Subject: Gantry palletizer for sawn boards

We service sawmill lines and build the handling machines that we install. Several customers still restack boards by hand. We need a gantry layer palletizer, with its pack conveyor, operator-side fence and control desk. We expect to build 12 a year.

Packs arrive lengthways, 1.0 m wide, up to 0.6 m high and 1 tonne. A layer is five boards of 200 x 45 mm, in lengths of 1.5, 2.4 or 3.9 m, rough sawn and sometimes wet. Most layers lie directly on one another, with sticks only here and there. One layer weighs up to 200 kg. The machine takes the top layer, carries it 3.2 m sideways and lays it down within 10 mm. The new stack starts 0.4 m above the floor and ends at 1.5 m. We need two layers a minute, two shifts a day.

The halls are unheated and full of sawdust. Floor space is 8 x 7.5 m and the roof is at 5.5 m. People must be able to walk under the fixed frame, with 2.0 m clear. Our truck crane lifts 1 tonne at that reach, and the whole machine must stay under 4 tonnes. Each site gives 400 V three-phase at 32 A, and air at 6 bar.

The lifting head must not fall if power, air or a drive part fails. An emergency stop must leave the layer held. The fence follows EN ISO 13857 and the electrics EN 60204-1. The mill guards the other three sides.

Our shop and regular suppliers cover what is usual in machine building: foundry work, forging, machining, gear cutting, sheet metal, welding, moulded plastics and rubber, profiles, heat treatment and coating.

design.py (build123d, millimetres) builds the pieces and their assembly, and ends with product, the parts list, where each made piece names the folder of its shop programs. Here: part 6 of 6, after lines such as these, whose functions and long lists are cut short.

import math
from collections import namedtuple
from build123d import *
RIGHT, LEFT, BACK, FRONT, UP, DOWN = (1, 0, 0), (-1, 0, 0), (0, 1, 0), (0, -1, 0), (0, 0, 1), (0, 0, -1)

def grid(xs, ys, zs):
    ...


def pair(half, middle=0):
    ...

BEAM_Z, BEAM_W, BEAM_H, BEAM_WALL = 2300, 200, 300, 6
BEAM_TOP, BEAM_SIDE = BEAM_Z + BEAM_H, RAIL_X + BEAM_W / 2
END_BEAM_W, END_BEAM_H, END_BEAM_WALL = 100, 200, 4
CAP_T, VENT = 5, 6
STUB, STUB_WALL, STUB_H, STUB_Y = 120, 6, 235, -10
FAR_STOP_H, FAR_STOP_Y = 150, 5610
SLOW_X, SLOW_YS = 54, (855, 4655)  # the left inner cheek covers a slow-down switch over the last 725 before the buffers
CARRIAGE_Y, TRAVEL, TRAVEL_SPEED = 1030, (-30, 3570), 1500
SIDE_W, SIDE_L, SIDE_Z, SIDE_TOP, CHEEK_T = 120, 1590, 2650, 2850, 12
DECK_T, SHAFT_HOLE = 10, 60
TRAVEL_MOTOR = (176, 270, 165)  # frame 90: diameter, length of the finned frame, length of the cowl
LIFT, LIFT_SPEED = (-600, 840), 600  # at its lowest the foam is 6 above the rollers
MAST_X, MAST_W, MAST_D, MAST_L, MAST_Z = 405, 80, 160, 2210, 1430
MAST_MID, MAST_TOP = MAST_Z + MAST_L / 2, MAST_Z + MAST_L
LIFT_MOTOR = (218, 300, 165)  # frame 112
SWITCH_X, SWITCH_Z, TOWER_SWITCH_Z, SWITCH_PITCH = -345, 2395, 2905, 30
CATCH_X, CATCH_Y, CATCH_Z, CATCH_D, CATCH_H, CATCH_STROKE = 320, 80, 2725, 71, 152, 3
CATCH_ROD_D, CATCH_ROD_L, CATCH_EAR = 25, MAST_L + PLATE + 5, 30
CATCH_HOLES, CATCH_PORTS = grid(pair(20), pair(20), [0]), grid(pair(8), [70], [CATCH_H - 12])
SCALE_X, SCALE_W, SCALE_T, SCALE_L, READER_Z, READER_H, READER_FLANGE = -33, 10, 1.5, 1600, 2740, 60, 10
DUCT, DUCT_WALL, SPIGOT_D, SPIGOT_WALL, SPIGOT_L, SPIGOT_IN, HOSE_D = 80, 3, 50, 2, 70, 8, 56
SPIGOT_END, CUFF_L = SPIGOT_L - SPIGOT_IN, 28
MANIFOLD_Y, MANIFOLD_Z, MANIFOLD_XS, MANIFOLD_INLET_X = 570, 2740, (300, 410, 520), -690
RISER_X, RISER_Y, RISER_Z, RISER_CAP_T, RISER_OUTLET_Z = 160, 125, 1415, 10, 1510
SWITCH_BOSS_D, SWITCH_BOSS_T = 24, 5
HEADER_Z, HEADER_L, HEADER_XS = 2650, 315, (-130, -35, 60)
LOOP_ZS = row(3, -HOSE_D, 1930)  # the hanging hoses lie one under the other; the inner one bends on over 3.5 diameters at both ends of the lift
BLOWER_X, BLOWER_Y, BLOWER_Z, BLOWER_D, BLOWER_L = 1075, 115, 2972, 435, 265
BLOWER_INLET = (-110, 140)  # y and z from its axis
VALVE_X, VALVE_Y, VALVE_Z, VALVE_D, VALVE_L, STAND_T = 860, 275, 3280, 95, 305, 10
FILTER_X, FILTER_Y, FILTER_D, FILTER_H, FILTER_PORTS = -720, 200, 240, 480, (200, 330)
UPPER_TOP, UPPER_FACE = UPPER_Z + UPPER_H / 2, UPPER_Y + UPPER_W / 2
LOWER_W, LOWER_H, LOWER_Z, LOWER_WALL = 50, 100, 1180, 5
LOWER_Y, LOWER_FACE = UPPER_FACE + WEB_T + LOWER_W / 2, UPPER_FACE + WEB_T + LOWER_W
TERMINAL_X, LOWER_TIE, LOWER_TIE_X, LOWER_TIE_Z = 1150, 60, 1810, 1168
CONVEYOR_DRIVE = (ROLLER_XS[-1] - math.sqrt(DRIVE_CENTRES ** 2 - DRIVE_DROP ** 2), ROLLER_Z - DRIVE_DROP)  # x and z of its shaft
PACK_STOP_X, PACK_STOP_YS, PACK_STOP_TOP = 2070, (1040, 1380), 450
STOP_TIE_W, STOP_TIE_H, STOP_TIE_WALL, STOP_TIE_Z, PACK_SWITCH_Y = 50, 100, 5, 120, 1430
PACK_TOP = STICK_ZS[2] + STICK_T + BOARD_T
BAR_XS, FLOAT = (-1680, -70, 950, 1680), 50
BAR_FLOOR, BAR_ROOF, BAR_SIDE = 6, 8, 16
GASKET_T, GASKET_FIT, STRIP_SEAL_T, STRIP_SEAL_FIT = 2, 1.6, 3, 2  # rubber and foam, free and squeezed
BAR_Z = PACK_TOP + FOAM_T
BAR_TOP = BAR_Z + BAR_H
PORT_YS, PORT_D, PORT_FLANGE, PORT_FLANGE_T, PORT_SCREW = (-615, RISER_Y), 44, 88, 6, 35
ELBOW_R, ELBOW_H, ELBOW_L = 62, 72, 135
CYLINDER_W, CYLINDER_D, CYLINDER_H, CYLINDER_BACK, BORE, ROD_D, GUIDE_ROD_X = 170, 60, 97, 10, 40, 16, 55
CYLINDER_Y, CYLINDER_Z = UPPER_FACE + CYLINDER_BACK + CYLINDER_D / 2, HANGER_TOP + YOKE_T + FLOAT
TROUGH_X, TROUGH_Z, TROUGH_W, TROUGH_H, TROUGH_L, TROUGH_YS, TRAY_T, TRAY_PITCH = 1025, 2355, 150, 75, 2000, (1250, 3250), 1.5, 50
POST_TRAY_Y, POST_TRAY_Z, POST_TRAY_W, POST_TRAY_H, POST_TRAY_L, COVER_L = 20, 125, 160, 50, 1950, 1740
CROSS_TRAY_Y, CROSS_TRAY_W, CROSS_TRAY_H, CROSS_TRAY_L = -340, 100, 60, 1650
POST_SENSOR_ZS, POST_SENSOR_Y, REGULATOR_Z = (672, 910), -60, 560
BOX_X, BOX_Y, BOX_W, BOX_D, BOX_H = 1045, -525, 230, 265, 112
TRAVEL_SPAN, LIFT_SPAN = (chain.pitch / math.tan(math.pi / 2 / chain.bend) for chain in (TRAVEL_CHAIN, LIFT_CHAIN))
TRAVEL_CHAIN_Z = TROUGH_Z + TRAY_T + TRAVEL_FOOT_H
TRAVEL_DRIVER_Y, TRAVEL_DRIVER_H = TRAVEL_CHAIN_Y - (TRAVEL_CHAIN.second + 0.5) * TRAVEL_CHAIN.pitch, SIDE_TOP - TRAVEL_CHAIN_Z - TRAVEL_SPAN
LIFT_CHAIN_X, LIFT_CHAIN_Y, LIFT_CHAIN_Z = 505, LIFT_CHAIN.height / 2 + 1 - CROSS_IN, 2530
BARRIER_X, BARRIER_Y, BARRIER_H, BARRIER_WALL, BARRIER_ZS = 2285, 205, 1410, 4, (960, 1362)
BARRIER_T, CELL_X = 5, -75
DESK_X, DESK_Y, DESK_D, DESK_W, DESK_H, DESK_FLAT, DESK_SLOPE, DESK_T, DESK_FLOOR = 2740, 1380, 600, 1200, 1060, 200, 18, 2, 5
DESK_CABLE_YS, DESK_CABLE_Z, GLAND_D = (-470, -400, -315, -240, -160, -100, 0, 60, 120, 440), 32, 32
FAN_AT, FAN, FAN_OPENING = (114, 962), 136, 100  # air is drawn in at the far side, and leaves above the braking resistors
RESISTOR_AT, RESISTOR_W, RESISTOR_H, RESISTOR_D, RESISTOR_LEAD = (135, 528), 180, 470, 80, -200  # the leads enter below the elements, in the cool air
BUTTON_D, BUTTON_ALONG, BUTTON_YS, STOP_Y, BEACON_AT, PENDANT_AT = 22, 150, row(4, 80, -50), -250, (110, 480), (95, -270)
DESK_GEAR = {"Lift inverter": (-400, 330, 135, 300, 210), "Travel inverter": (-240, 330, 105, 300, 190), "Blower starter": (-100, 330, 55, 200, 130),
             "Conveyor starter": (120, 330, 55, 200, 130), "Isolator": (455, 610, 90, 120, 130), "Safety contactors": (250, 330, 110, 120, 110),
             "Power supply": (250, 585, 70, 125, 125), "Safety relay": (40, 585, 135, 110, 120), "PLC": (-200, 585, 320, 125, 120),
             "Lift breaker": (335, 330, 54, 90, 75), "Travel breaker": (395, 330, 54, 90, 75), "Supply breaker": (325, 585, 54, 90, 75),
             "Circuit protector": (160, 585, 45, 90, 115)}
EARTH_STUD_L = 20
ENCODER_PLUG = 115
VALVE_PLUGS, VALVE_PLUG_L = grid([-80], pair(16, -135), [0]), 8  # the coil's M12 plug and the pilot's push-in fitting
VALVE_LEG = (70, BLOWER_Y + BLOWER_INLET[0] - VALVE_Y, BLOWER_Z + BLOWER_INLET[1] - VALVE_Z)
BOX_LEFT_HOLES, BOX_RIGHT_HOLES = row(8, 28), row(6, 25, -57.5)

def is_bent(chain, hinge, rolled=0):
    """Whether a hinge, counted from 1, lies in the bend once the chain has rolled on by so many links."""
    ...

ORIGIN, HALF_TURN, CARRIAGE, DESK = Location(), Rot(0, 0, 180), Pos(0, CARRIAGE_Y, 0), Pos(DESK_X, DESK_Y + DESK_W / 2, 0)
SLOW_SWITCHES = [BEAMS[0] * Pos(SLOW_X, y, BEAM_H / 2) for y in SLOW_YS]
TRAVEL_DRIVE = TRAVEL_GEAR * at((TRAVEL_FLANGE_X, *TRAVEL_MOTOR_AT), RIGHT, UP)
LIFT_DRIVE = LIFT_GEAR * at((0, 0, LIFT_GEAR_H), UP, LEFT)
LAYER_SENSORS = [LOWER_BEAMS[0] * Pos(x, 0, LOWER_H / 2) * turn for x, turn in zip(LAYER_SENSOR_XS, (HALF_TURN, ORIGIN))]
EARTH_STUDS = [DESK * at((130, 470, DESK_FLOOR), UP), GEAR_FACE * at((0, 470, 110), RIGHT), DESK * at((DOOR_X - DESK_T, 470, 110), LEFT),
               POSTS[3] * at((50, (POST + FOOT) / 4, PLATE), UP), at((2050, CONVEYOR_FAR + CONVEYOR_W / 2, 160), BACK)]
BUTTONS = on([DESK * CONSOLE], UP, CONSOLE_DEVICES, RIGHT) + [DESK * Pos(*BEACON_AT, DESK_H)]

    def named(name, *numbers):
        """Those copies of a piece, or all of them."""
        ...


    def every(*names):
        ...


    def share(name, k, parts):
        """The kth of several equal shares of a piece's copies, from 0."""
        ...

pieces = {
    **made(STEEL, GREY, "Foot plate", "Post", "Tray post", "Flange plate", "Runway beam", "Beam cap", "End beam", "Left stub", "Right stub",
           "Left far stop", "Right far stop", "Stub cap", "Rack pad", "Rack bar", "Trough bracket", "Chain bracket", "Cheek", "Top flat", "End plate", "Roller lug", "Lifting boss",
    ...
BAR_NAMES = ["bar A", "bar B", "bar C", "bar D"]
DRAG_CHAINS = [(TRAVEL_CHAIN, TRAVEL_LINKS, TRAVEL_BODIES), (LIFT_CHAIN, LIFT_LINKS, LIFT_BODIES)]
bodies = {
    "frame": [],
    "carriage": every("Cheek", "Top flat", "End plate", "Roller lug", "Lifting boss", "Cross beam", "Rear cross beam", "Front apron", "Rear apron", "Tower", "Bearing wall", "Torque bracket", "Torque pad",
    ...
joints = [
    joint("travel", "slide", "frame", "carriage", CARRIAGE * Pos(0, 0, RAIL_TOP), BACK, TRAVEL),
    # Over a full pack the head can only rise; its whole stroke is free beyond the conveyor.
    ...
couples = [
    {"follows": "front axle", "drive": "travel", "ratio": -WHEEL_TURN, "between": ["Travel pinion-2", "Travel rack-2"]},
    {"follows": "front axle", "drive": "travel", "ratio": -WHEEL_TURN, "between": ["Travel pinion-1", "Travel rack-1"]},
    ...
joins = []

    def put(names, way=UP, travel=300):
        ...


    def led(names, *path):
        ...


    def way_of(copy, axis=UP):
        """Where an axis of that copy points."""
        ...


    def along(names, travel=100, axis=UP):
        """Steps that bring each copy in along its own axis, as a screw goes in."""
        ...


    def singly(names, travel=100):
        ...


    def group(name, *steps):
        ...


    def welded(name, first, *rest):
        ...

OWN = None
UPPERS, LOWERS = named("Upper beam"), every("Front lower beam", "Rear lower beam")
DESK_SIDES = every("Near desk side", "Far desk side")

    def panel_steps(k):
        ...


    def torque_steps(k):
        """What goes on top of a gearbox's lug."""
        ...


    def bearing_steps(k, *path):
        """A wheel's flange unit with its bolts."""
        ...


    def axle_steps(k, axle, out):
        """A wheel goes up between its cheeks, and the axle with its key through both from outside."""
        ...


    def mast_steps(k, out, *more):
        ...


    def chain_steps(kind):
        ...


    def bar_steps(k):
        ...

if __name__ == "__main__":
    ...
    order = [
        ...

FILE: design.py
        group("carriage", {"put": ["@bridge"]}, put("@left side", LEFT), put("@manifold", RIGHT), put("@right side", RIGHT),
              put(every("Box deck", "Blower deck", "Filter deck")), put("Deck rib-1", RIGHT), put("Valve stand-1"), put(named("Torque rubber", 1, 3)),
              *axle_steps(1, "Drive axle-1", -1), *bearing_steps(1, (420, 0, 0), (0, -300, 0)), put("Travel gear key-1", UP, 20),
              led(every("Travel gear case", "Travel gear output", "Travel motor", "Travel rotor", "Travel brake", "Travel encoder", "Travel motor cowl"), (400, 0, 0), (0, -500, 0)),
              *torque_steps(1), led("Shaft coupling-1", (60, 0, 0), (0, 0, 300)), put("Cross shaft-1", RIGHT, 1300), led("Shaft coupling-2", (60, 0, 0), (0, 0, 300)),
              *bearing_steps(3, (-10, 0, 0), (0, -300, 0)), *axle_steps(2, "Front axle-1", 1),
              *axle_steps(3, "Rear axle-1", -1), *bearing_steps(5, (100, 0, 0), (0, 300, 0)), *axle_steps(4, "Rear axle-2", 1), *bearing_steps(7, (-100, 0, 0), (0, 300, 0)),
              *along("Wheel set screw"), *along("Wheel bearing set screw"), put(named("Pinion key"), UP, 20), *along("Travel pinion"), *along(named("End washer", 1, 2)), *along("Pinion bolt"),
              *along("Buffer plate", axis=BACK), *along(named("Lower buffer plate", 1, 3), axis=BACK), put("@roller carrier 1", FRONT), put("@roller carrier 2", BACK),
              put(named("Side roller"), DOWN), *along("Side roller nut"), *along("Buffer plate screw"), *along("Buffer"), *along("Lift buffer"),
              put(["Catch housing-1", "Catch wedge-1"]), *along("Catch screw"),
              group("lift shaft", {"put": ["Lift shaft-1"]}, put("Lift gear key-1", BACK, 20)),
              group("lift drive", {"put": every("Lift gear case", "Lift gear output", "Lift motor", "Lift rotor", "Lift brake", "Lift encoder", "Lift motor cowl")}, put("@lift shaft", LEFT, 500),
                    *[put([f"Lift bearing housing-{k}", f"Lift bearing insert-{k}"], way, 150) for k, way in ((1, LEFT), (2, RIGHT))]),
              put("@lift drive", UP, 500), *along("Lift bearing washer", 30), *singly(named("Lift bearing bolt"), 50), *torque_steps(2), put(named("Lift key"), BACK, 20), *along("Lift pinion"),
              *along("Lift bearing set screw"), *along("Lift pinion set screw")),
        put("@carriage", UP, 600),
        *[group(f"hook {k}", {"put": [f"Hook-{k}"]}, put(f"Hook pad-{k}"), *along(share("Pad screw", k - 1, 4)), put(f"Hook shim-{k}")) for k in range(1, 5)],
        *[put(f"@hook {k}", DOWN) for k in range(1, 5)], *along("Hook bolt", 400),
        *mast_steps(1, -1, put("Height scale-1", LEFT)), *mast_steps(2, 1), *along("Block screw", 300), put(named("Mast foot"), DOWN), *along("Mast foot screw"), put("Cable bush-1", DOWN),
        put("Catch rod-1", UP, CATCH_ROD_L), *along("Catch rod bolt"), put("Height reader-1", LEFT, 100), *along("Reader screw"),

        welded("head", UPPERS[0], *[(tie, BACK, UPPERS[0]) for tie in named("Upper tie")], (UPPERS[1], BACK, *named("Upper tie")),
               ("Head web-1", FRONT, UPPERS[0]), ("Head web-2", BACK, UPPERS[1]), (LOWERS[0], FRONT, "Head web-1"), (LOWERS[1], BACK, "Head web-2"),
               *[(tie, DOWN, *LOWERS) for tie in named("Lower tie")], *[(cap, OWN, UPPERS[k % 2]) for k, cap in enumerate(named("Upper cap"))],
               *[(cap, OWN, LOWERS[k % 2]) for k, cap in enumerate(named("Lower cap"))], *[(pad, UP, UPPERS[k // 2]) for k, pad in enumerate(named("Mast pad"))], ("Riser seat-1", UP, UPPERS[1]),
               *[(pad, (FRONT, BACK)[k % 2], UPPERS[k % 2]) for k, pad in enumerate(named("Cylinder pad"))]),
        led("@head", (0, 0, -40), (4200, 0, 0)), *along("Head washer"), *along("Head bolt"), *along("Head buffer"),
        welded("riser", "Riser-1", ("Riser floor-1", DOWN, "Riser-1"), ("Riser cap-1", UP, "Riser-1"), ("Header-1", LEFT, "Riser-1"), ("Header cap-1", LEFT, "Header-1"),
               *[(spigot, DOWN, "Header-1") for spigot in named("Spigot", 5, 6, 7)], ("Spigot-8", RIGHT, "Riser-1"), ("Spigot-9", DOWN, "Riser floor-1"), ("Switch boss-1", LEFT, "Riser-1")),
        led("@riser", (0, 0, 1000), (-80, 0, 0), (0, 0, 1400)), *along("Vacuum switch"),
        welded("top frame", "Top frame-1", ("Chain hanger-1", DOWN, "Top frame-1")), put("@top frame"), *along("Top frame screw"), *along("Riser screw"), put("Cable bush-2"),
        *[step for k in (1, 0, 2, 3) for step in bar_steps(k)],
        *[put([f"Float cylinder-{k}", f"Float yoke-{k}"], way_of(f"Float cylinder-{k}", FRONT), 200) for k in range(1, 9)],
        *along("Yoke screw", 250), *along("Cylinder screw"), *along("Hanger guide"), *along("Guide washer"), *along("Hanger guide screw"),
        put("Valve terminal-1"), *along("Valve terminal screw"), put(named("Layer sensor")), *along("Layer sensor screw"),

        put("Switch bracket-1", DOWN), *along("Switch bracket screw"), led("Lift switch-1", (-50, 0, 0), (0, 0, -300)), put("Lift switch-2", LEFT, 100),
        led(named("Lift switch screw", 1, 2), (-60, 0, 0), (0, 0, -300)), *along(named("Lift switch screw", 3, 4)), put("Cross tray-1"), *along("Cross tray screw"),
        *chain_steps("Travel"), *along("Trough chain screw"), *along("Deck chain screw"), *chain_steps("Lift"), *singly(named("Lift chain screw"), 60),
        put("Junction box-1"), *along("Box screw"), put("Terminal row-1"), put("Box lid-1"), *along("Lid screw"),
        put("Blower-1"), *along("Blower bolt"), put("Vacuum valve-1", FRONT), *along("Valve screw"), put("Vacuum filter-1"), *along("Filter screw"),
        led([clamp for clamp in named("Hose clamp") if way_of(clamp) == DOWN], (0, 0, -300), (0, 900, 0), (0, 0, 2800)),
        *along([clamp for clamp in named("Hose clamp") if way_of(clamp) != DOWN], CUFF_L + 10),
        put("Board course-1", LEFT, 4200), put(share("Stick", 0, 3), LEFT, 4200), put("Board course-2", LEFT, 4200), put(share("Stick", 1, 3), LEFT, 4200),
        put("Board layer-1", LEFT, 4200), put(share("Stick", 2, 3), LEFT, 4200), put("Board layer-2", LEFT, 4200),

        *[step for k in range(4) for step in panel_steps(k)], *along("Fence sleeve"), *along("Fence washer"), *along("Fence bolt"), *along("Fence nut"),
        welded("barrier", "Fence foot-9", ("Barrier post-1", UP, "Fence foot-9")), put("@barrier", FRONT),
        *[step for k in (1, 2) for step in (welded(f"upright {k}", f"Upright foot-{k}", (f"Upright-{k}", UP, f"Upright foot-{k}")), put(f"@upright {k}"))],
        *along("Fence anchor"), put(named("Barrier plate"), FRONT), *along("Barrier plate screw"), put(named("Barrier head"), FRONT), *along("Barrier head screw"),
        welded("desk", "Desk floor-1", ("Earth stud-1", UP, "Desk floor-1"), ("Desk back-1", UP, "Desk floor-1"), *[(bar, RIGHT, "Desk back-1") for bar in named("Desk bar", 1, 2)],
               ("Near desk side-1", FRONT, "Desk floor-1", "Desk back-1"), ("Far desk side-1", BACK, "Desk floor-1", "Desk back-1"),
               ("Door sill-1", RIGHT, "Desk floor-1"), *[(jamb, RIGHT, side, "Door sill-1") for jamb, side in zip(named("Door jamb"), DESK_SIDES)], ("Door sill-2", RIGHT, *named("Door jamb")),
               ("Desk lid-1", UP, *DESK_SIDES, "Desk back-1", "Door sill-2")),
        put("@desk", RIGHT), *along("Cable gland"), led(named("Gland nut")[:-1], (40, 0, 0), (0, 0, 100), (700, 0, 0)), *along(named("Gland nut")[-1:], 30), *along("Desk anchor"),
        welded("gear plate", "Mounting plate-1", ("Earth stud-2", RIGHT, "Mounting plate-1")), put("@gear plate", RIGHT, 700), *along("Mounting plate screw"),
        *along("Isolator handle"), *along(named("Button nut")[-1:]), led("Isolator-1", (0, -40, 0), (700, 0, 0)),
        put([f"{name}-1" for name in DESK_GEAR if name != "Isolator"], RIGHT, 700), *along("Gear screw"),
        *along("Console cover"), put(named("Lip washer"), DOWN, 40), put("Back strip-1", FRONT), put("Back strip-2", BACK), *along("Desk screw"),
        *along(every("Filter fan", "Outlet filter", "Braking resistor")), *along("Fan screw"), *along("Resistor screw"), *singly(named("Desk nut"), 30), *along(every("Stop button", "Push button", "Display", "Beacon")),
        *along(named("Button nut")[:-2]), led(named("Button nut")[-2], (0, 0, -250), (250, 0, 0), (0, 0, -300), (500, 0, 0)), put("Pendant-1"),
        welded("door panel", "Desk door-1", *[(copy, LEFT, "Desk door-1") for copy in ["Earth stud-3", *every("Door rail", "Door stile")]]),
        group("door", {"put": ["@door panel"]}, put("Door seal-1", LEFT), *[put([f"Door hinge-{k}", f"Hinge leaf-{k}"], RIGHT) for k in (1, 2)], *along("Door screw"), *along("Door nut"),
              *along("Door lock"), *along("Lock ring"), put(named("Lock cam"), LEFT)),
        led("@door", (0, 18, 0), (300, 0, 0)), *along("Jamb screw"),
    ]

    joins += [
        *[[cheek, beam, "weld"] for cheek in named("Cheek", 2, 3) for beam in every("Cross beam", "Rear cross beam", "Manifold")],
        ["Box deck-1", "Top flat-2", "weld"], ["Blower deck-1", "Top flat-2", "weld"], ["Filter deck-1", "Top flat-1", "weld"], ["Valve stand-1", "Blower deck-1", "weld"],
        ["Torque bracket-1", "Cheek-3", "weld"], ["Deck rib-1", "Box deck-1", "weld"], ["Deck rib-1", "Cheek-4", "weld"], ["Height scale-1", "Mast-1", "glue"], ["Door seal-1", "Desk door-1", "glue"],
        *[[clamp, port, "clamp"] for clamp, port in zip(named("Hose clamp"), named("Spigot") + 2 * named("Vacuum filter") + 2 * named("Vacuum valve") + named("Blower"))],
        ["Shaft coupling-1", "Drive axle-1", "clamp"], ["Shaft coupling-2", "Front axle-1", "clamp"], *[[coupling, "Cross shaft-1", "clamp"] for coupling in named("Shaft coupling")],
        *[[foam, bar, "glue"] for foam, bar in zip(named("Foam pad"), named("Suction bar"))],
        *[[seal, strip, "glue"] for seal, strip in zip(named("Strip seal"), named("Valve strip"))],
        ["Cable bush-1", "Mast foot-2", "press"], ["Cable bush-2", "Top frame-1", "press"],  # they grip by small ribs
        ["Tray cover-1", "Post tray-1", "clamp"], ["Terminal row-1", "Junction box-1", "clamp"], ["Pendant-1", "Desk back-1", "rests"],
    ]

    # Supply: 400 V 3 ph 32 A through the isolator and its fuses; 24 V 10 A from the power supply; air at 6 bar through the regulator.
    # Branches: lift inverter 25 A on 4 mm2, travel inverter 16 A on 2.5 mm2, power supply and brakes 4 A on 0.75 mm2; the two starters have their own breakers.
    # The 24 V leaves by the circuit protector: 2 A to the safety relay and its devices, 4 A to the PLC and the control cable, 1 A to the fan.
    # The stop button, the light barriers and the overtravel switches drop the safety relay. In two channels it takes away both inverters' safe-torque-off inputs, and opens both safety contactors.
    # These cut lift, travel and conveyor from the mains, and the supply of both brakes, which close whatever is left in an inverter's DC link; an inverter's brake relay only lies in series.
    # The blower is fed ahead of those contactors and the release valve is sprung to suction, so a stop keeps the layer held.
    # The safety relay also trips if an axis nears an end above its braking ramp: travel from a slow-down switch on, down to 250 mm/s; lift over its last 150 by the height reader, down to 100 mm/s.
    # It vents the fall catch at every trip, once the lift stands, and if the head passes 750 mm/s or parts from the motor's encoder. The lift runs only while the catch's switch says open.
    # Lift motor 11 A (peak 16), its brake and encoder: lift inverter, hybrid cable 4G2.5. Travel motor 6.6 A (peak 9.5), its brake and encoder: travel inverter, hybrid cable 4G1.5.
    # Each inverter has a braking resistor of its own, 3G2.5 and 3G1.5, and repeats its encoder to the safety relay in the safe-torque-off lead.
    # Blower 8.5 A and conveyor motor 1.9 A: their starters, 4G1.5. Fan: circuit protector. Buttons, display, pendant, beacon, and the pack switch that stops the conveyor: PLC.
    # Travel and slow-down switches: safety relay. Fall catch, height reader and lift switches: safety relay, on the safety cable (18 x 0.25) through the junction box.
    # Release valve: fieldbus station in the junction box, on the control cable (24 V 4 A and bus).
    # Float valves, layer sensors and vacuum switch: valve terminal on the head, on the head cable (24 V 2 A and bus).
    # Earth: 10 mm2 from the isolator to a stud in the desk, and from there to plate, door, post and conveyor; the carriage by the earth cores of its motor cables.
    CORD, AIR, HOSE, EARTH = "black rubber", "#3f7fd0 plastic", "#23252a rubber", "#7fa032 plastic"
    FRAME, CAR, HEAD = "frame", "carriage", "masts and head"

    def course(body, *corners):
        return [(body, Vector(corner)) for corner in corners]

    def abreast(body, lane, *corners):
        """One lane of a loom: each corner is a point and the step from one lane to the next."""
        return [(body, Vector(point) + Vector(step) * lane) for point, step in corners]

    def through_chain(k, side):
        _, links, names = DRAG_CHAINS[k]
        return [(body, (link * Pos(side, 0, 0)).position) for body, link in zip(names[1:], links[1:])]

    def cable(d, finish, *courses, radius=None):
        """Straight runs from corner to corner, with an arc at each corner."""
        corners = [corner for part in courses for corner in part]
        runs = [b - a for (_, a), (_, b) in zip(corners, corners[1:])]
        stations = [(*corners[0], runs[0])]
        for k, ((body, corner), before, after) in enumerate(zip(corners[1:], runs, runs[1:])):
            room = min(before.length / (1.02 if k == 0 else 2.02), after.length / (1.02 if k == len(runs) - 2 else 2.02))
            reach = (radius or 3.5 * d) * math.tan(math.radians(before.get_angle(after)) / 2)
            ends = [(corner - before.normalized() * min(reach, room), before), (corner + after.normalized() * min(reach, room), after)]
            stations += [(body, *end) for end in ends] if reach > 0.2 else [(body, corner, after)]
        stations.append((*corners[-1], runs[-1]))
        return {"d": d, "finish": finish, "through": [[body, [round(v, 1) for v in point], [round(v, 4) for v in way.normalized()]] for body, point, way in stations]}

    # In the desk
    def in_desk(*corners):
        return [(FRAME, (DESK * Pos(*corner)).position) for corner in corners]

    def terminal(name, end, x, aside=0):
        """A terminal on top of a piece of gear (end 1) or under it (end -1)."""
        y, z, _, height, _ = DESK_GEAR[name]
        return x, y + aside, z + end * height / 2

    def bridge(d, first, second, z):
        """A lead from one terminal to another, by a duct at height z."""
        return cable(d, CORD, in_desk(first, (*first[:2], z), (*second[:2], z), second))

    def out_of_desk(name, hole, d, x=90, aside=0):
        """From under a piece of gear, straight down, through a gland in the desk's back, to the floor."""
        y, z = DESK_CABLE_YS[hole] + aside, terminal(name, -1, x)[2]
        return in_desk((x, y, z), (x, y, DESK_CABLE_Z), (-30, y, DESK_CABLE_Z), (-130, y, d / 2))

    def to_button(k, source, x):
        base = BUTTONS[k] * Pos(0, 0, -20 if k == len(BUTTONS) - 1 else -40)
        return cable(4, CORD, in_desk(source, (*source[:2], x)), course(FRAME, (base * Pos(0, 0, -80)).position, base.position))

    def at_stud(k, room=40, body=FRAME):
        """The end of a wire on the kth earth stud, and the corner before it."""
        return course(body, *[(EARTH_STUDS[k] * Pos(0, 0, EARTH_STUD_L + out)).position for out in (room, 0)])

    def earth_out(hole):
        """From the desk's stud, through a gland beside that gland's cable."""
        y = DESK_CABLE_YS[hole] + 7.8
        return [*at_stud(0, 30)[::-1], *in_desk((130, y, 55), (60, y, DESK_CABLE_Z), (-30, y, DESK_CABLE_Z), (-130, y, 2.5))]

    SUPPLY_Y, LEAD_DUCT_Z, LEAD_Z = DESK_CABLE_YS[-1], 580, RESISTOR_AT[1] + RESISTOR_LEAD
    cables = [
        cable(20, CORD, in_desk(terminal("Isolator", -1, 105, SUPPLY_Y - DESK_GEAR["Isolator"][0]), (105, SUPPLY_Y, DESK_CABLE_Z), (-50, SUPPLY_Y, DESK_CABLE_Z), (-160, SUPPLY_Y, 10), (-160, 1500, 10))),
        cable(5, EARTH, in_desk(terminal("Isolator", -1, 120, 30), (120, 485, 200)), at_stud(0, 70)),
        cable(5, EARTH, at_stud(0, 50)[::-1], at_stud(1)),
        cable(5, EARTH, at_stud(0, 50)[::-1], in_desk((260, 200, 50), (440, 200, 50)), at_stud(2, 60, "desk door")),
        cable(5, EARTH, earth_out(8), course(FRAME, (2050, 2108, 2.5), (2050, 1850, 20)), at_stud(4)),
        bridge(10, terminal("Isolator", -1, 85, -35), terminal("Safety contactors", 1, 85, 40), 440),
        bridge(10, terminal("Isolator", -1, 70, 10), terminal("Blower starter", 1, 110, 10), 472),
        bridge(10, terminal("Isolator", 1, 55, -20), terminal("Supply breaker", 1, 55), 710),
        bridge(6, terminal("Supply breaker", -1, 45, -10), terminal("Power supply", -1, 45, 15), 490),
        bridge(6, terminal("Supply breaker", -1, 45, 18), terminal("Safety contactors", 1, 45, 40), 430),
        bridge(10, terminal("Safety contactors", -1, 70, -30), terminal("Conveyor starter", -1, 50, 15), 190),
        bridge(10, terminal("Safety contactors", -1, 45, 10), terminal("Lift breaker", -1, 45), 230),
        bridge(10, terminal("Safety contactors", -1, 65, 30), terminal("Travel breaker", -1, 65), 215),
        bridge(10, terminal("Lift breaker", 1, 68), terminal("Lift inverter", 1, 195, 20), 516),
        bridge(8, terminal("Travel breaker", 1, 68), terminal("Travel inverter", 1, 170, 20), 507),
        # To each inverter: safe torque off, the supply of its brake, and from it the lead of its resistor
        *[bridge(6, terminal("Safety relay", -1, x, -58), terminal(name, 1, x, 35), 504) for name, x in (("Lift inverter", 70), ("Travel inverter", 60))],
        *[bridge(6, terminal("Safety contactors", 1, x, -20), terminal(name, 1, x + 10, 35), 502) for name, x in (("Lift inverter", 105), ("Travel inverter", 97))],
        *[cable(d, CORD, in_desk(start, (*start[:2], LEAD_DUCT_Z), (RESISTOR_AT[0] + aside, -530, LEAD_DUCT_Z), *grid([RESISTOR_AT[0] + aside], (-530, 2 - DESK_W / 2 - RESISTOR_D), [LEAD_Z])))
          for d, aside, start in ((10, -4.5, terminal("Lift inverter", 1, 130, -40)), (8, 5, terminal("Travel inverter", 1, 170, -40)))],
        bridge(5, terminal("Power supply", 1, 60), terminal("Circuit protector", 1, 60, 15), 680),
        bridge(5, terminal("Circuit protector", 1, 60, -15), terminal("Safety relay", 1, 60, 10), 680),
        bridge(5, terminal("Circuit protector", 1, 80), terminal("PLC", 1, 80, 140), 695),
        bridge(4, terminal("Safety relay", 1, 45, -10), terminal("PLC", 1, 45, 145), 675),
        bridge(4, terminal("Safety relay", -1, 40, 15), terminal("Safety contactors", 1, 40, -45), 495),
        bridge(4, terminal("PLC", -1, 40, 150), terminal("Conveyor starter", 1, 40), 455),
        bridge(4, terminal("PLC", -1, 35, 125), terminal("Blower starter", 1, 35, -15), 490),
        bridge(4, terminal("PLC", -1, 45, 0), terminal("Travel inverter", 1, 45, -35), 500),
        bridge(4, terminal("PLC", -1, 45, -150), terminal("Lift inverter", 1, 45), 500),
        cable(4, CORD, in_desk(terminal("Circuit protector", 1, 100), (100, DESK_GEAR["Circuit protector"][0], 800), (FAN_AT[0] + 46, 500, 800), (FAN_AT[0] + 46, 500, FAN_AT[1]), (FAN_AT[0] + 46, DESK_W / 2 - 55, FAN_AT[1]))),
        to_button(0, terminal("Safety relay", 1, 105), 740),
        *[to_button(k, terminal("PLC", 1, 105, 20 * k), 760) for k in range(1, len(BUTTONS))],
        cable(10, CORD, in_desk((PENDANT_AT[0], PENDANT_AT[1] - 110, DESK_H + 20), (20, -560, DESK_H + 30), (-110, -600, DESK_H - 40), (-200, -640, 40), (-90, DESK_CABLE_YS[0], DESK_CABLE_Z),
                                (70, DESK_CABLE_YS[0], DESK_CABLE_Z), (70, -490, 150), (70, -490, 585), (70, -360, 585)), radius=120),
        cable(10, CORD, out_of_desk("Conveyor starter", 8, 10), course(FRAME, (CONVEYOR_DRIVE[0], 2100, 5), (CONVEYOR_DRIVE[0], 1885, 60), (CONVEYOR_DRIVE[0], 1885, CONVEYOR_DRIVE[1] + 150))),
        cable(5, CORD, out_of_desk("PLC", 4, 5, 90, 5), course(FRAME, (PACK_STOP_X - 2, 1825, 2.5), (PACK_STOP_X - 2, PACK_SWITCH_Y, 2.5), (PACK_STOP_X - 2, PACK_SWITCH_Y, STOP_TIE_Z - 35))),
    ]

    # Over the floor and up the post's tray, in lanes counted from the desk's side
    LOOM_X = 2490

    def over_floor(lane, d):
        return abreast(FRAME, lane, ((LOOM_X, 1200, d / 2), (-13, 4, 0)), ((2340, 800, d / 2), (-12, 5, 0)), ((2200, 300, d / 2), (-10, 12, 0)),
                       ((1900, 290, d / 2), (0, 13, 0)), ((1550, 370, d / 2), (0, 12, 0)), ((1230, 370, d / 2), (-5, 12, 0)))

    def to_post(start, lane, d):
        """From the desk to the foot of the post's tray."""
        return [*start, *course(FRAME, (LOOM_X - 13 * lane, start[-1][1].Y, d / 2)), *over_floor(lane, d),
                *abreast(FRAME, lane, ((1090, POST_TRAY_Y, d / 2), (-8, 14, 0)), ((925, POST_TRAY_Y, 45), (0, 14, 0)))]

    CONDUIT = [(928, 40, 1900), (945, 48, 2030), (990, 85, 2170), (1036, 128, 2300), (1050, 190, 2368), (1038, 280, 2386), (TROUGH_X, 420, TRAVEL_CHAIN_Z)]
    BOX_Z, TRAY_Z, ABOVE_TRAY, TRAY_Y = SIDE_TOP + DECK_T + 55, SIDE_TOP + 11, SIDE_TOP + 85, CARRIAGE_Y + CROSS_TRAY_Y

    def into_box(lane, hole):
        """Along the trough, through the travel chain and round into the junction box."""
        y, turn, top = CARRIAGE_Y + BOX_Y + BOX_RIGHT_HOLES[hole], TRAVEL_DRIVER_Y - 180, TRAVEL_CHAIN_Z + TRAVEL_SPAN
        return [*abreast(FRAME, lane, ((TROUGH_X, 700, TRAVEL_CHAIN_Z), (-14, 0, 0))), *through_chain(0, -14 * lane),
                *abreast(CAR, lane, ((TROUGH_X, turn, top), (-14, -14, 0)), ((1270, turn, top + 40), (14, -14, 0)), ((1270, y, BOX_Z), (14, 0, 0))), *course(CAR, (BOX_X + 28, y, BOX_Z))]

    def to_carriage(start, d, floor_lane, nested, chain_lane, hole):
        inside = [(x + nested[0], y + nested[1] * (k < 4), z - nested[1] * (k > 3)) for k, (x, y, z) in enumerate(CONDUIT)]
        return cable(d, CORD, to_post(start, floor_lane, d), abreast(FRAME, floor_lane, ((925, POST_TRAY_Y, 1650), (0, 14, 0))), course(FRAME, *inside), into_box(chain_lane, hole))

    def round_post(z, slot_z, lane):
        """From the tray through a slot in its side, round the post's front."""
        return course(FRAME, (915.5, -48 + 7 * lane, slot_z - 80), (915.5, -40, slot_z + 6 * (lane % 2)), (915.5, -108, slot_z + 6 * (lane % 2)), (690, -108, z))

    def sensor_lead(k):
        """Into the post's tray: two from the PLC for the photocells, two from the safety relay for the runway's switches."""
        source = ("PLC", 4) if k < 2 else ("Safety relay", 7)
        return to_post(out_of_desk(*source, 5, 70 + 8 * k, 5 * k - 8), 1.1 + 0.42 * k, 5)

    def slow_plug(k, aside, height):
        """The corner before a plug of the kth slow-down switch, and the plug."""
        return [tuple((SLOW_SWITCHES[k] * Pos(aside, y, height)).position) for y in (-110, -35)]

    def along_beam(*ys):
        return grid([-720], ys, [BEAM_TOP + 3])

    END_BEAM_TOP = BEAM_Z + (BEAM_H + END_BEAM_H) / 2
    cables += [
        cable(45, "#33352f rubber", course(FRAME, *CONDUIT), radius=220),
        to_carriage(out_of_desk("Lift inverter", 1, 16), 16, -3, (9, -7), -2, 0), to_carriage(out_of_desk("PLC", 2, 10), 10, -2, (9, 9), -1, 1),
        to_carriage(out_of_desk("Travel inverter", 3, 14), 14, -1, (-8, -9), 0, 2), to_carriage(out_of_desk("Blower starter", 5, 10), 10, 0, (-9, 8), 1, 3),
        to_carriage(out_of_desk("Safety relay", 7, 8, 105, -5.5), 8, -4, (-0.5, 15), 1.7, 4),
        cable(6, AIR, course(FRAME, (652, POST_SENSOR_Y - 15, REGULATOR_Z), (652, -110, REGULATOR_Z - 10), (800, -125, REGULATOR_Z - 10), (934.5, -108, 650), (934.5, -50, 650), (934.5, -50, 2100),
                             (1008, -105, 2200), (1008, -105, 2330), (1000, 60, 2400), (TROUGH_X - 28, 420, TRAVEL_CHAIN_Z)), into_box(2.3, 5), radius=40),
        cable(5, EARTH, earth_out(5), course(FRAME, (LOOM_X - 13 * 5.1, DESK_Y + DESK_W / 2 + DESK_CABLE_YS[5] + 8, 2.5)), over_floor(5.1, 5)[:-1], course(FRAME, (1000, 300, 2.5), (900, 200, 75)), at_stud(3)),
        cable(10, CORD, course(FRAME, (2435, 3150, 5), (2435, 1500, 5)), over_floor(4.4, 10)[:-1],
              course(FRAME, (1450, 420, 26), (1330, 280, 26), (1200, 0, 5), (1000, -180, 5), (760, -180, 30), (640, -150, 120), (652, POST_SENSOR_Y, 330), (652, POST_SENSOR_Y, REGULATOR_Z - 85)), radius=80),
        *[cable(5, CORD, sensor_lead(k), round_post(sag_z, slot_z, k), course(FRAME, (600, POST_SENSOR_Y, sag_z), (600, POST_SENSOR_Y, z - 2)))
          for k, (z, slot_z, sag_z) in enumerate(zip(POST_SENSOR_ZS, (350, 850), (190, 860)))],
        *[cable(5, CORD, sensor_lead(k + 2), round_post(1800 + 6 * k, 1900, k + 2),
                course(FRAME, (690 - 6 * k, -50, 1790), (690 - 6 * k, 60, 1850), (690 - 6 * k, 118, 2230), (690 - 6 * k, 118, END_BEAM_TOP + 10), (560, 8 * k, END_BEAM_TOP + 3), (-600, 8 * k, END_BEAM_TOP + 3), *way))
          for k, way in enumerate(([(-680, -80, 2690), (-723, -80, 2690), (-723, STUB_Y + 20 - 35, 2690)],
                                   [(-670, 60, BEAM_TOP + 25), (-720, 160, BEAM_TOP + 25), *along_beam(300, 600), *slow_plug(0, 8, 26)]))],
        cable(5, CORD, course(FRAME, *slow_plug(0, -12, 8)[::-1], *along_beam(SLOW_YS[0] - 110, SLOW_YS[1] - 255), *slow_plug(1, 8, 26))),
        cable(5, CORD, course(FRAME, *slow_plug(1, -12, 8)[::-1], *along_beam(SLOW_YS[1] - 110, FAR_STOP_Y + 90), (-723, FAR_STOP_Y + 90, 2690), (-723, FAR_STOP_Y - 20 + 35, 2690))),
        *[cable(9, CORD, out_of_desk("Safety relay", 6, 9, 80 + 12 * k, 10 * k - 5),
                course(FRAME, (2460 - 10 * k, 1975 + 10 * k, 4.5)), over_floor(2.9 + 0.7 * k, 9)[:2],
                course(FRAME, (2160 - 10 * k, 330, 4.5), (2150 - 10 * k, 120 - 10 * k, 4.5), (2280 + 10 * k, 120 - 10 * k, 10), (2280 + 10 * k, 172, 120), (2280 + 10 * k, 172, z - 260), (BARRIER_X + CELL_X + 12, 163, z - 150), (BARRIER_X + CELL_X + 12, 163, z - 72)), radius=60)
          for k, z in enumerate(BARRIER_ZS)],
    ]

    # On the carriage: out of the junction box, over the side of the cross tray and along it
    def out_of_box(hole, lane, above=0):
        y = CARRIAGE_Y + BOX_Y + BOX_LEFT_HOLES[hole]
        return course(CAR, (BOX_X - 28, y, BOX_Z + above), (860, y, BOX_Z + above), (720 + 2 * lane, TRAY_Y + lane, ABOVE_TRAY + 10 + above))

    def in_tray(lane, to_x):
        return course(CAR, (620, TRAY_Y + lane, ABOVE_TRAY + 10), (520, TRAY_Y + lane, TRAY_Z), (to_x, TRAY_Y + lane, TRAY_Z))

    def to_head(side, d, finish, above, end):
        """Up the lift chain's stand, through the chain, over the top frame and down inside the right mast."""
        x, y = LIFT_CHAIN_X + side, CARRIAGE_Y + LIFT_CHAIN_Y
        return cable(d, finish, out_of_box(5, 30, above), course(CAR, (x, 780, ABOVE_TRAY + 20), (x, 780, 3130), (x, y, 3130)), through_chain(1, side),
                     course(HEAD, (x, y + LIFT_SPAN, MAST_TOP + 80), (MAST_X + side, CARRIAGE_Y, MAST_TOP + 80), (MAST_X + side, CARRIAGE_Y, 1350 - side), (900, CARRIAGE_Y, 1350 - side),
                            (1020, CARRIAGE_Y + end, UPPER_TOP + 33), (TERMINAL_X - 33, CARRIAGE_Y + end, UPPER_TOP + 33)))

    def on_motor(drive, motor, *corners):
        """Points by a motor: out from its axis on the side of the terminal box, aside, and along from the end of its frame."""
        return course(CAR, *[(drive * Pos(out, aside, motor[1] + further)).position for out, aside, further in corners])

    cables += [
        cable(14, CORD, out_of_box(0, -36), in_tray(-36, 100), course(CAR, (-20, TRAY_Y - 36, ABOVE_TRAY + 10), (-210, 590, ABOVE_TRAY + 10)), on_motor(TRAVEL_DRIVE, TRAVEL_MOTOR, (115, -230, -80), (115, -52, -80))),
        cable(16, CORD, out_of_box(1, -18), in_tray(-18, 50), course(CAR, (-135, TRAY_Y, 2965), (-135, 864, 2965)), on_motor(LIFT_DRIVE, LIFT_MOTOR, (135, 106, -80), (135, 52, -80))),
        *[cable(6, CORD, on_motor(drive, motor, (motor[0] / 2 + 30, 0, -25), (motor[0] / 2 + 30, 0, ENCODER_PLUG), (29, 0, ENCODER_PLUG))) for drive, motor in ((TRAVEL_DRIVE, TRAVEL_MOTOR), (LIFT_DRIVE, LIFT_MOTOR))],
        cable(5, CORD, out_of_box(2, 0), in_tray(0, -330), course(CAR, (-400, TRAY_Y, ABOVE_TRAY), (-500, 780, ABOVE_TRAY), (-505, 1180, TOWER_SWITCH_Z - 75), (-462, 1180, TOWER_SWITCH_Z - 75), (-462, 1180, TOWER_SWITCH_Z - 35))),
        cable(5, CORD, out_of_box(3, 18, 5.5), in_tray(18, -330), course(CAR, (-400, TRAY_Y + 18, ABOVE_TRAY), (-490, 785, ABOVE_TRAY), (-490, 1130, READER_Z + 80), (-450, 1130, READER_Z + 80), (-450, 1130, READER_Z + READER_H / 2))),
        cable(5, CORD, out_of_box(3, 9), in_tray(9, -180), course(CAR, (-250, TRAY_Y + 9, ABOVE_TRAY), (SWITCH_X - 17, 748, ABOVE_TRAY), (SWITCH_X - 17, 748, 2455), (SWITCH_X - 17, 805, 2455), (SWITCH_X - 17, 805, SWITCH_Z + 35))),
        *[cable(6, finish, out_of_box(4, 24, above), course(CAR, (610 - x, 790, ABOVE_TRAY + 5), (610 - x, 1265 - x, CATCH_Z + z), (CATCH_X + x, 1265 - x, CATCH_Z + z), (CATCH_X + x, CARRIAGE_Y + CATCH_Y + y, CATCH_Z + z)))
          for finish, above, (x, y, z) in zip((CORD, AIR), (-4, 4), CATCH_PORTS)],
        to_head(-4.2, 8, CORD, -4.2, -110), to_head(4.2, 8, AIR, 4.2, -80),
        cable(10, CORD, out_of_box(6, 42), course(CAR, (735, 950, 3100), (735, CARRIAGE_Y + BLOWER_Y, 3095), (BLOWER_X - 260, CARRIAGE_Y + BLOWER_Y, 3095))),
        *[cable(6, finish, out_of_box(7, 52, above), course(CAR, (745, 950, 3150 + above), *[(x, CARRIAGE_Y + VALVE_Y + plug[1], VALVE_Z) for x in (745, VALVE_X + plug[0] - VALVE_PLUG_L)]))
          for finish, above, plug in zip((CORD, AIR), (-4, 4), VALVE_PLUGS)],
    ]

    # On the head: a tube to each front cylinder and on to the rear one, and the sensors' leads
    PORT_Z, FRONT_Y, REAR_Y = CYLINDER_Z + CYLINDER_H, *pair(CYLINDER_Y, CARRIAGE_Y)
    for k, x in enumerate(BAR_XS):
        side, y, lane = math.copysign(1, x - TERMINAL_X), CARRIAGE_Y + 27 - 22 * k + 66, 843 + 7 * (2 - k) * (k < 3)
        out = TERMINAL_X + side * (115 - 12 * k)
        cables += [
            cable(6, AIR, course(HEAD, (TERMINAL_X + side * 33, y, UPPER_TOP + 20), (out, y, UPPER_TOP + 20), (out, lane, PORT_Z), (x + 35 * -side, lane, PORT_Z), (x + 35 * -side, 790, PORT_Z + 25), (x + 35 * -side, FRONT_Y, PORT_Z + 25), (x + 35 * -side, FRONT_Y, PORT_Z))),
            cable(6, AIR, course(HEAD, (x + 35 * side, FRONT_Y, PORT_Z), (x + 35 * side, FRONT_Y, PORT_Z + 25), (x + 35 * side, REAR_Y, PORT_Z + 25), (x + 35 * side, REAR_Y, PORT_Z))),
        ]
    SENSOR_Y, SENSOR_Z = CARRIAGE_Y - LOWER_Y, LOWER_Z + LOWER_H / 2
    cables += [
        *[cable(5, CORD, course(HEAD, (TERMINAL_X - 33, y, UPPER_TOP + 15), (1090, y, UPPER_TOP + 15), (1070, y, 1350), (rise, y, 1350), (rise, y, UPPER_TOP + 20), (rise, SENSOR_Y, UPPER_TOP + 20), (rise, SENSOR_Y, SENSOR_Z + 3),
                                *[(sensor * Pos(x, 0, z)).position for x, z in ((-130, 3), (-60, 19), (-22, 19))])) for sensor, y, rise in zip(LAYER_SENSORS, (935, 910), (-270, 150))],
        cable(5, CORD, course(HEAD, (TERMINAL_X - 33, 965, UPPER_TOP + 15), (1090, 965, UPPER_TOP + 15), (1000, 965, 1350), (20, 965, 1350), (20, CARRIAGE_Y + RISER_Y, RISER_OUTLET_Z), (RISER_X - DUCT / 2 - SWITCH_BOSS_T - 53, CARRIAGE_Y + RISER_Y, RISER_OUTLET_Z))),
    ]

    # Vacuum hoses: blower, valve, filter, manifold, three hanging loops, riser, outer bars, inner bars
    def hose(*courses, radius=3 * HOSE_D):
        return cable(HOSE_D, HOSE, *courses, radius=radius)

    def cuff(k, y):
        """Where a hose begins on an elbow of the kth bar."""
        return Vector(BAR_XS[k] + (-1) ** k * (ELBOW_L - 33), CARRIAGE_Y + y, BAR_TOP + GASKET_FIT + ELBOW_H)

    DUCT_Y, RISER_AT_Y, SPIGOT_OUT = CARRIAGE_Y + MANIFOLD_Y, CARRIAGE_Y + RISER_Y, DUCT / 2 + SPIGOT_END
    FILTER_PORT_Y, FILTER_ZS = CARRIAGE_Y + FILTER_Y + FILTER_D / 2 + 55, [SIDE_TOP + DECK_T + z for z in FILTER_PORTS]
    INLET = (CARRIAGE_Y + BLOWER_Y + BLOWER_INLET[0], BLOWER_Z + BLOWER_INLET[1])
    cables += [
        hose(course(CAR, (VALVE_X + VALVE_LEG[0], *INLET), (BLOWER_X - 60, *INLET))),
        hose(course(CAR, (FILTER_X, FILTER_PORT_Y, FILTER_ZS[1]), (FILTER_X, DUCT_Y, FILTER_ZS[1]), (VALVE_X, DUCT_Y, VALVE_Z), (VALVE_X, CARRIAGE_Y + VALVE_Y + 75, VALVE_Z))),
        hose(course(CAR, (FILTER_X, FILTER_PORT_Y, FILTER_ZS[0]), (MANIFOLD_INLET_X, DUCT_Y, FILTER_ZS[0]), (MANIFOLD_INLET_X, DUCT_Y, MANIFOLD_Z + SPIGOT_OUT))),
        *[{"d": HOSE_D, "finish": "#141517 rubber", "through": [[CAR, [upper, DUCT_Y, MANIFOLD_Z - SPIGOT_OUT], DOWN], [CAR, [upper, DUCT_Y, z + 280], DOWN],
                                                               [CAR, [(upper + lower) / 2, (DUCT_Y + RISER_AT_Y) / 2, z], [lower - upper, RISER_AT_Y - DUCT_Y, 0]], [HEAD, [lower, RISER_AT_Y, HEADER_Z - SPIGOT_OUT], UP]]}
          for upper, lower, z in zip(MANIFOLD_XS, HEADER_XS[::-1], LOOP_ZS)],
        hose(course(HEAD, (RISER_X, RISER_AT_Y, RISER_Z - CAP_T - SPIGOT_END), (RISER_X, RISER_AT_Y, 1165), (-600, RISER_AT_Y, 1165)), course("bar A", cuff(0, RISER_Y) + (400, 0, 0), cuff(0, RISER_Y))),
        hose(course(HEAD, (RISER_X + SPIGOT_OUT, RISER_AT_Y, RISER_OUTLET_Z), (300, RISER_AT_Y, RISER_OUTLET_Z), (385, RISER_AT_Y + 20, RISER_OUTLET_Z), (560, RISER_AT_Y + 20, RISER_OUTLET_Z), (900, RISER_AT_Y, 1120)),
             course("bar D", cuff(3, RISER_Y) - (350, 0, 0), cuff(3, RISER_Y))),
        *[hose(course(BAR_NAMES[k], cuff(k, PORT_YS[0])), course(BAR_NAMES[k + 1], cuff(k + 1, PORT_YS[0]))) for k in (0, 2)],
    ]


    def stroke(axis, stations):
        (chain, _, names), way, speed = (DRAG_CHAINS[0], 1, TRAVEL_SPEED) if axis == "travel" else (DRAG_CHAINS[1], -1, LIFT_SPEED)
        steps = []
        for station in stations:
            place = 2 * chain.pitch * station
            hinges = {names[k]: 180 / chain.bend * (is_bent(chain, k, way * station) - is_bent(chain, k)) for k in range(1, len(names) - 1)}
            steps.append({"move": {axis: place, **hinges}, "seconds": 2 * chain.pitch / speed, "steady": True})
        return steps

    product = {
        "name": "Gantry layer palletizer for sawn lumber",
        "yearly": 12,
        "pieces": pieces,
        "bodies": bodies,
        "joins": joins,
        "joints": joints,
        "couples": couples,
        # Rated force: motor torque x ratio x 0.96 over the pinion's radius; the bars' cylinders pull with their ring side at 6 bar; the catch's wedge has its springs' force.
        "drives": [
            {"joint": "travel", "by": ["Travel motor-1", "Travel rotor-1"], "rated": 1920, "peak": 2760, "speed": TRAVEL_SPEED, "brake": True},
            {"joint": "lift", "by": ["Lift motor-1", "Lift rotor-1"], "rated": 8700, "peak": 12600, "speed": LIFT_SPEED, "brake": True},
            *[{"joint": f"float {bar[-1]}", "by": [f"Float cylinder-{2 * k + 1}", f"Float yoke-{2 * k + 1}"], "rated": 1260, "peak": 1260, "speed": 200} for k, bar in enumerate(BAR_NAMES)],
            {"joint": "catch", "by": ["Catch housing-1", "Catch wedge-1"], "rated": 300, "peak": 300, "speed": 100},
            {"joint": "conveyor", "by": ["Conveyor gearmotor-1", "Conveyor drive shaft-1"], "rated": 170, "peak": 300, "speed": 172},
        ],
        # The four bars share a layer of 200 kg. Unevenly spaced, they leave bar B up to 42 % of it, 820 N; at 0.25 bar a bar's 25 covered slots hold 2180 N.
        "tools": [{"on": f"Suction bar-{k + 1}", "at": [x, CARRIAGE_Y, PACK_TOP], "payload_kg": 50} for k, x in enumerate(BAR_XS)],
        "cables": cables,
        "order": order,
        "show": stroke("lift", range(1, 7)) + stroke("travel", range(1, 20)) + stroke("lift", range(5, -5, -1)),
        "stands": False,
        "mounted": every("Foot plate", "Sleeper", "Fence foot", "Upright foot", "Desk floor", "Post anchor", "Sleeper anchor", "Fence anchor", "Desk anchor"),
        # Flow: air is drawn through a bar's middle valve and leaves by its feed elbow.
        "spec": {"grams": 3700000, "volts": 400, "watts": 14000,
                 "flows": [{"of": "air", "bar": 0.25, "in": [BAR_XS[0], CARRIAGE_Y, BAR_Z + BAR_FLOOR / 2], "out": list(cuff(0, RISER_Y)), "bore": 5}]},
    }
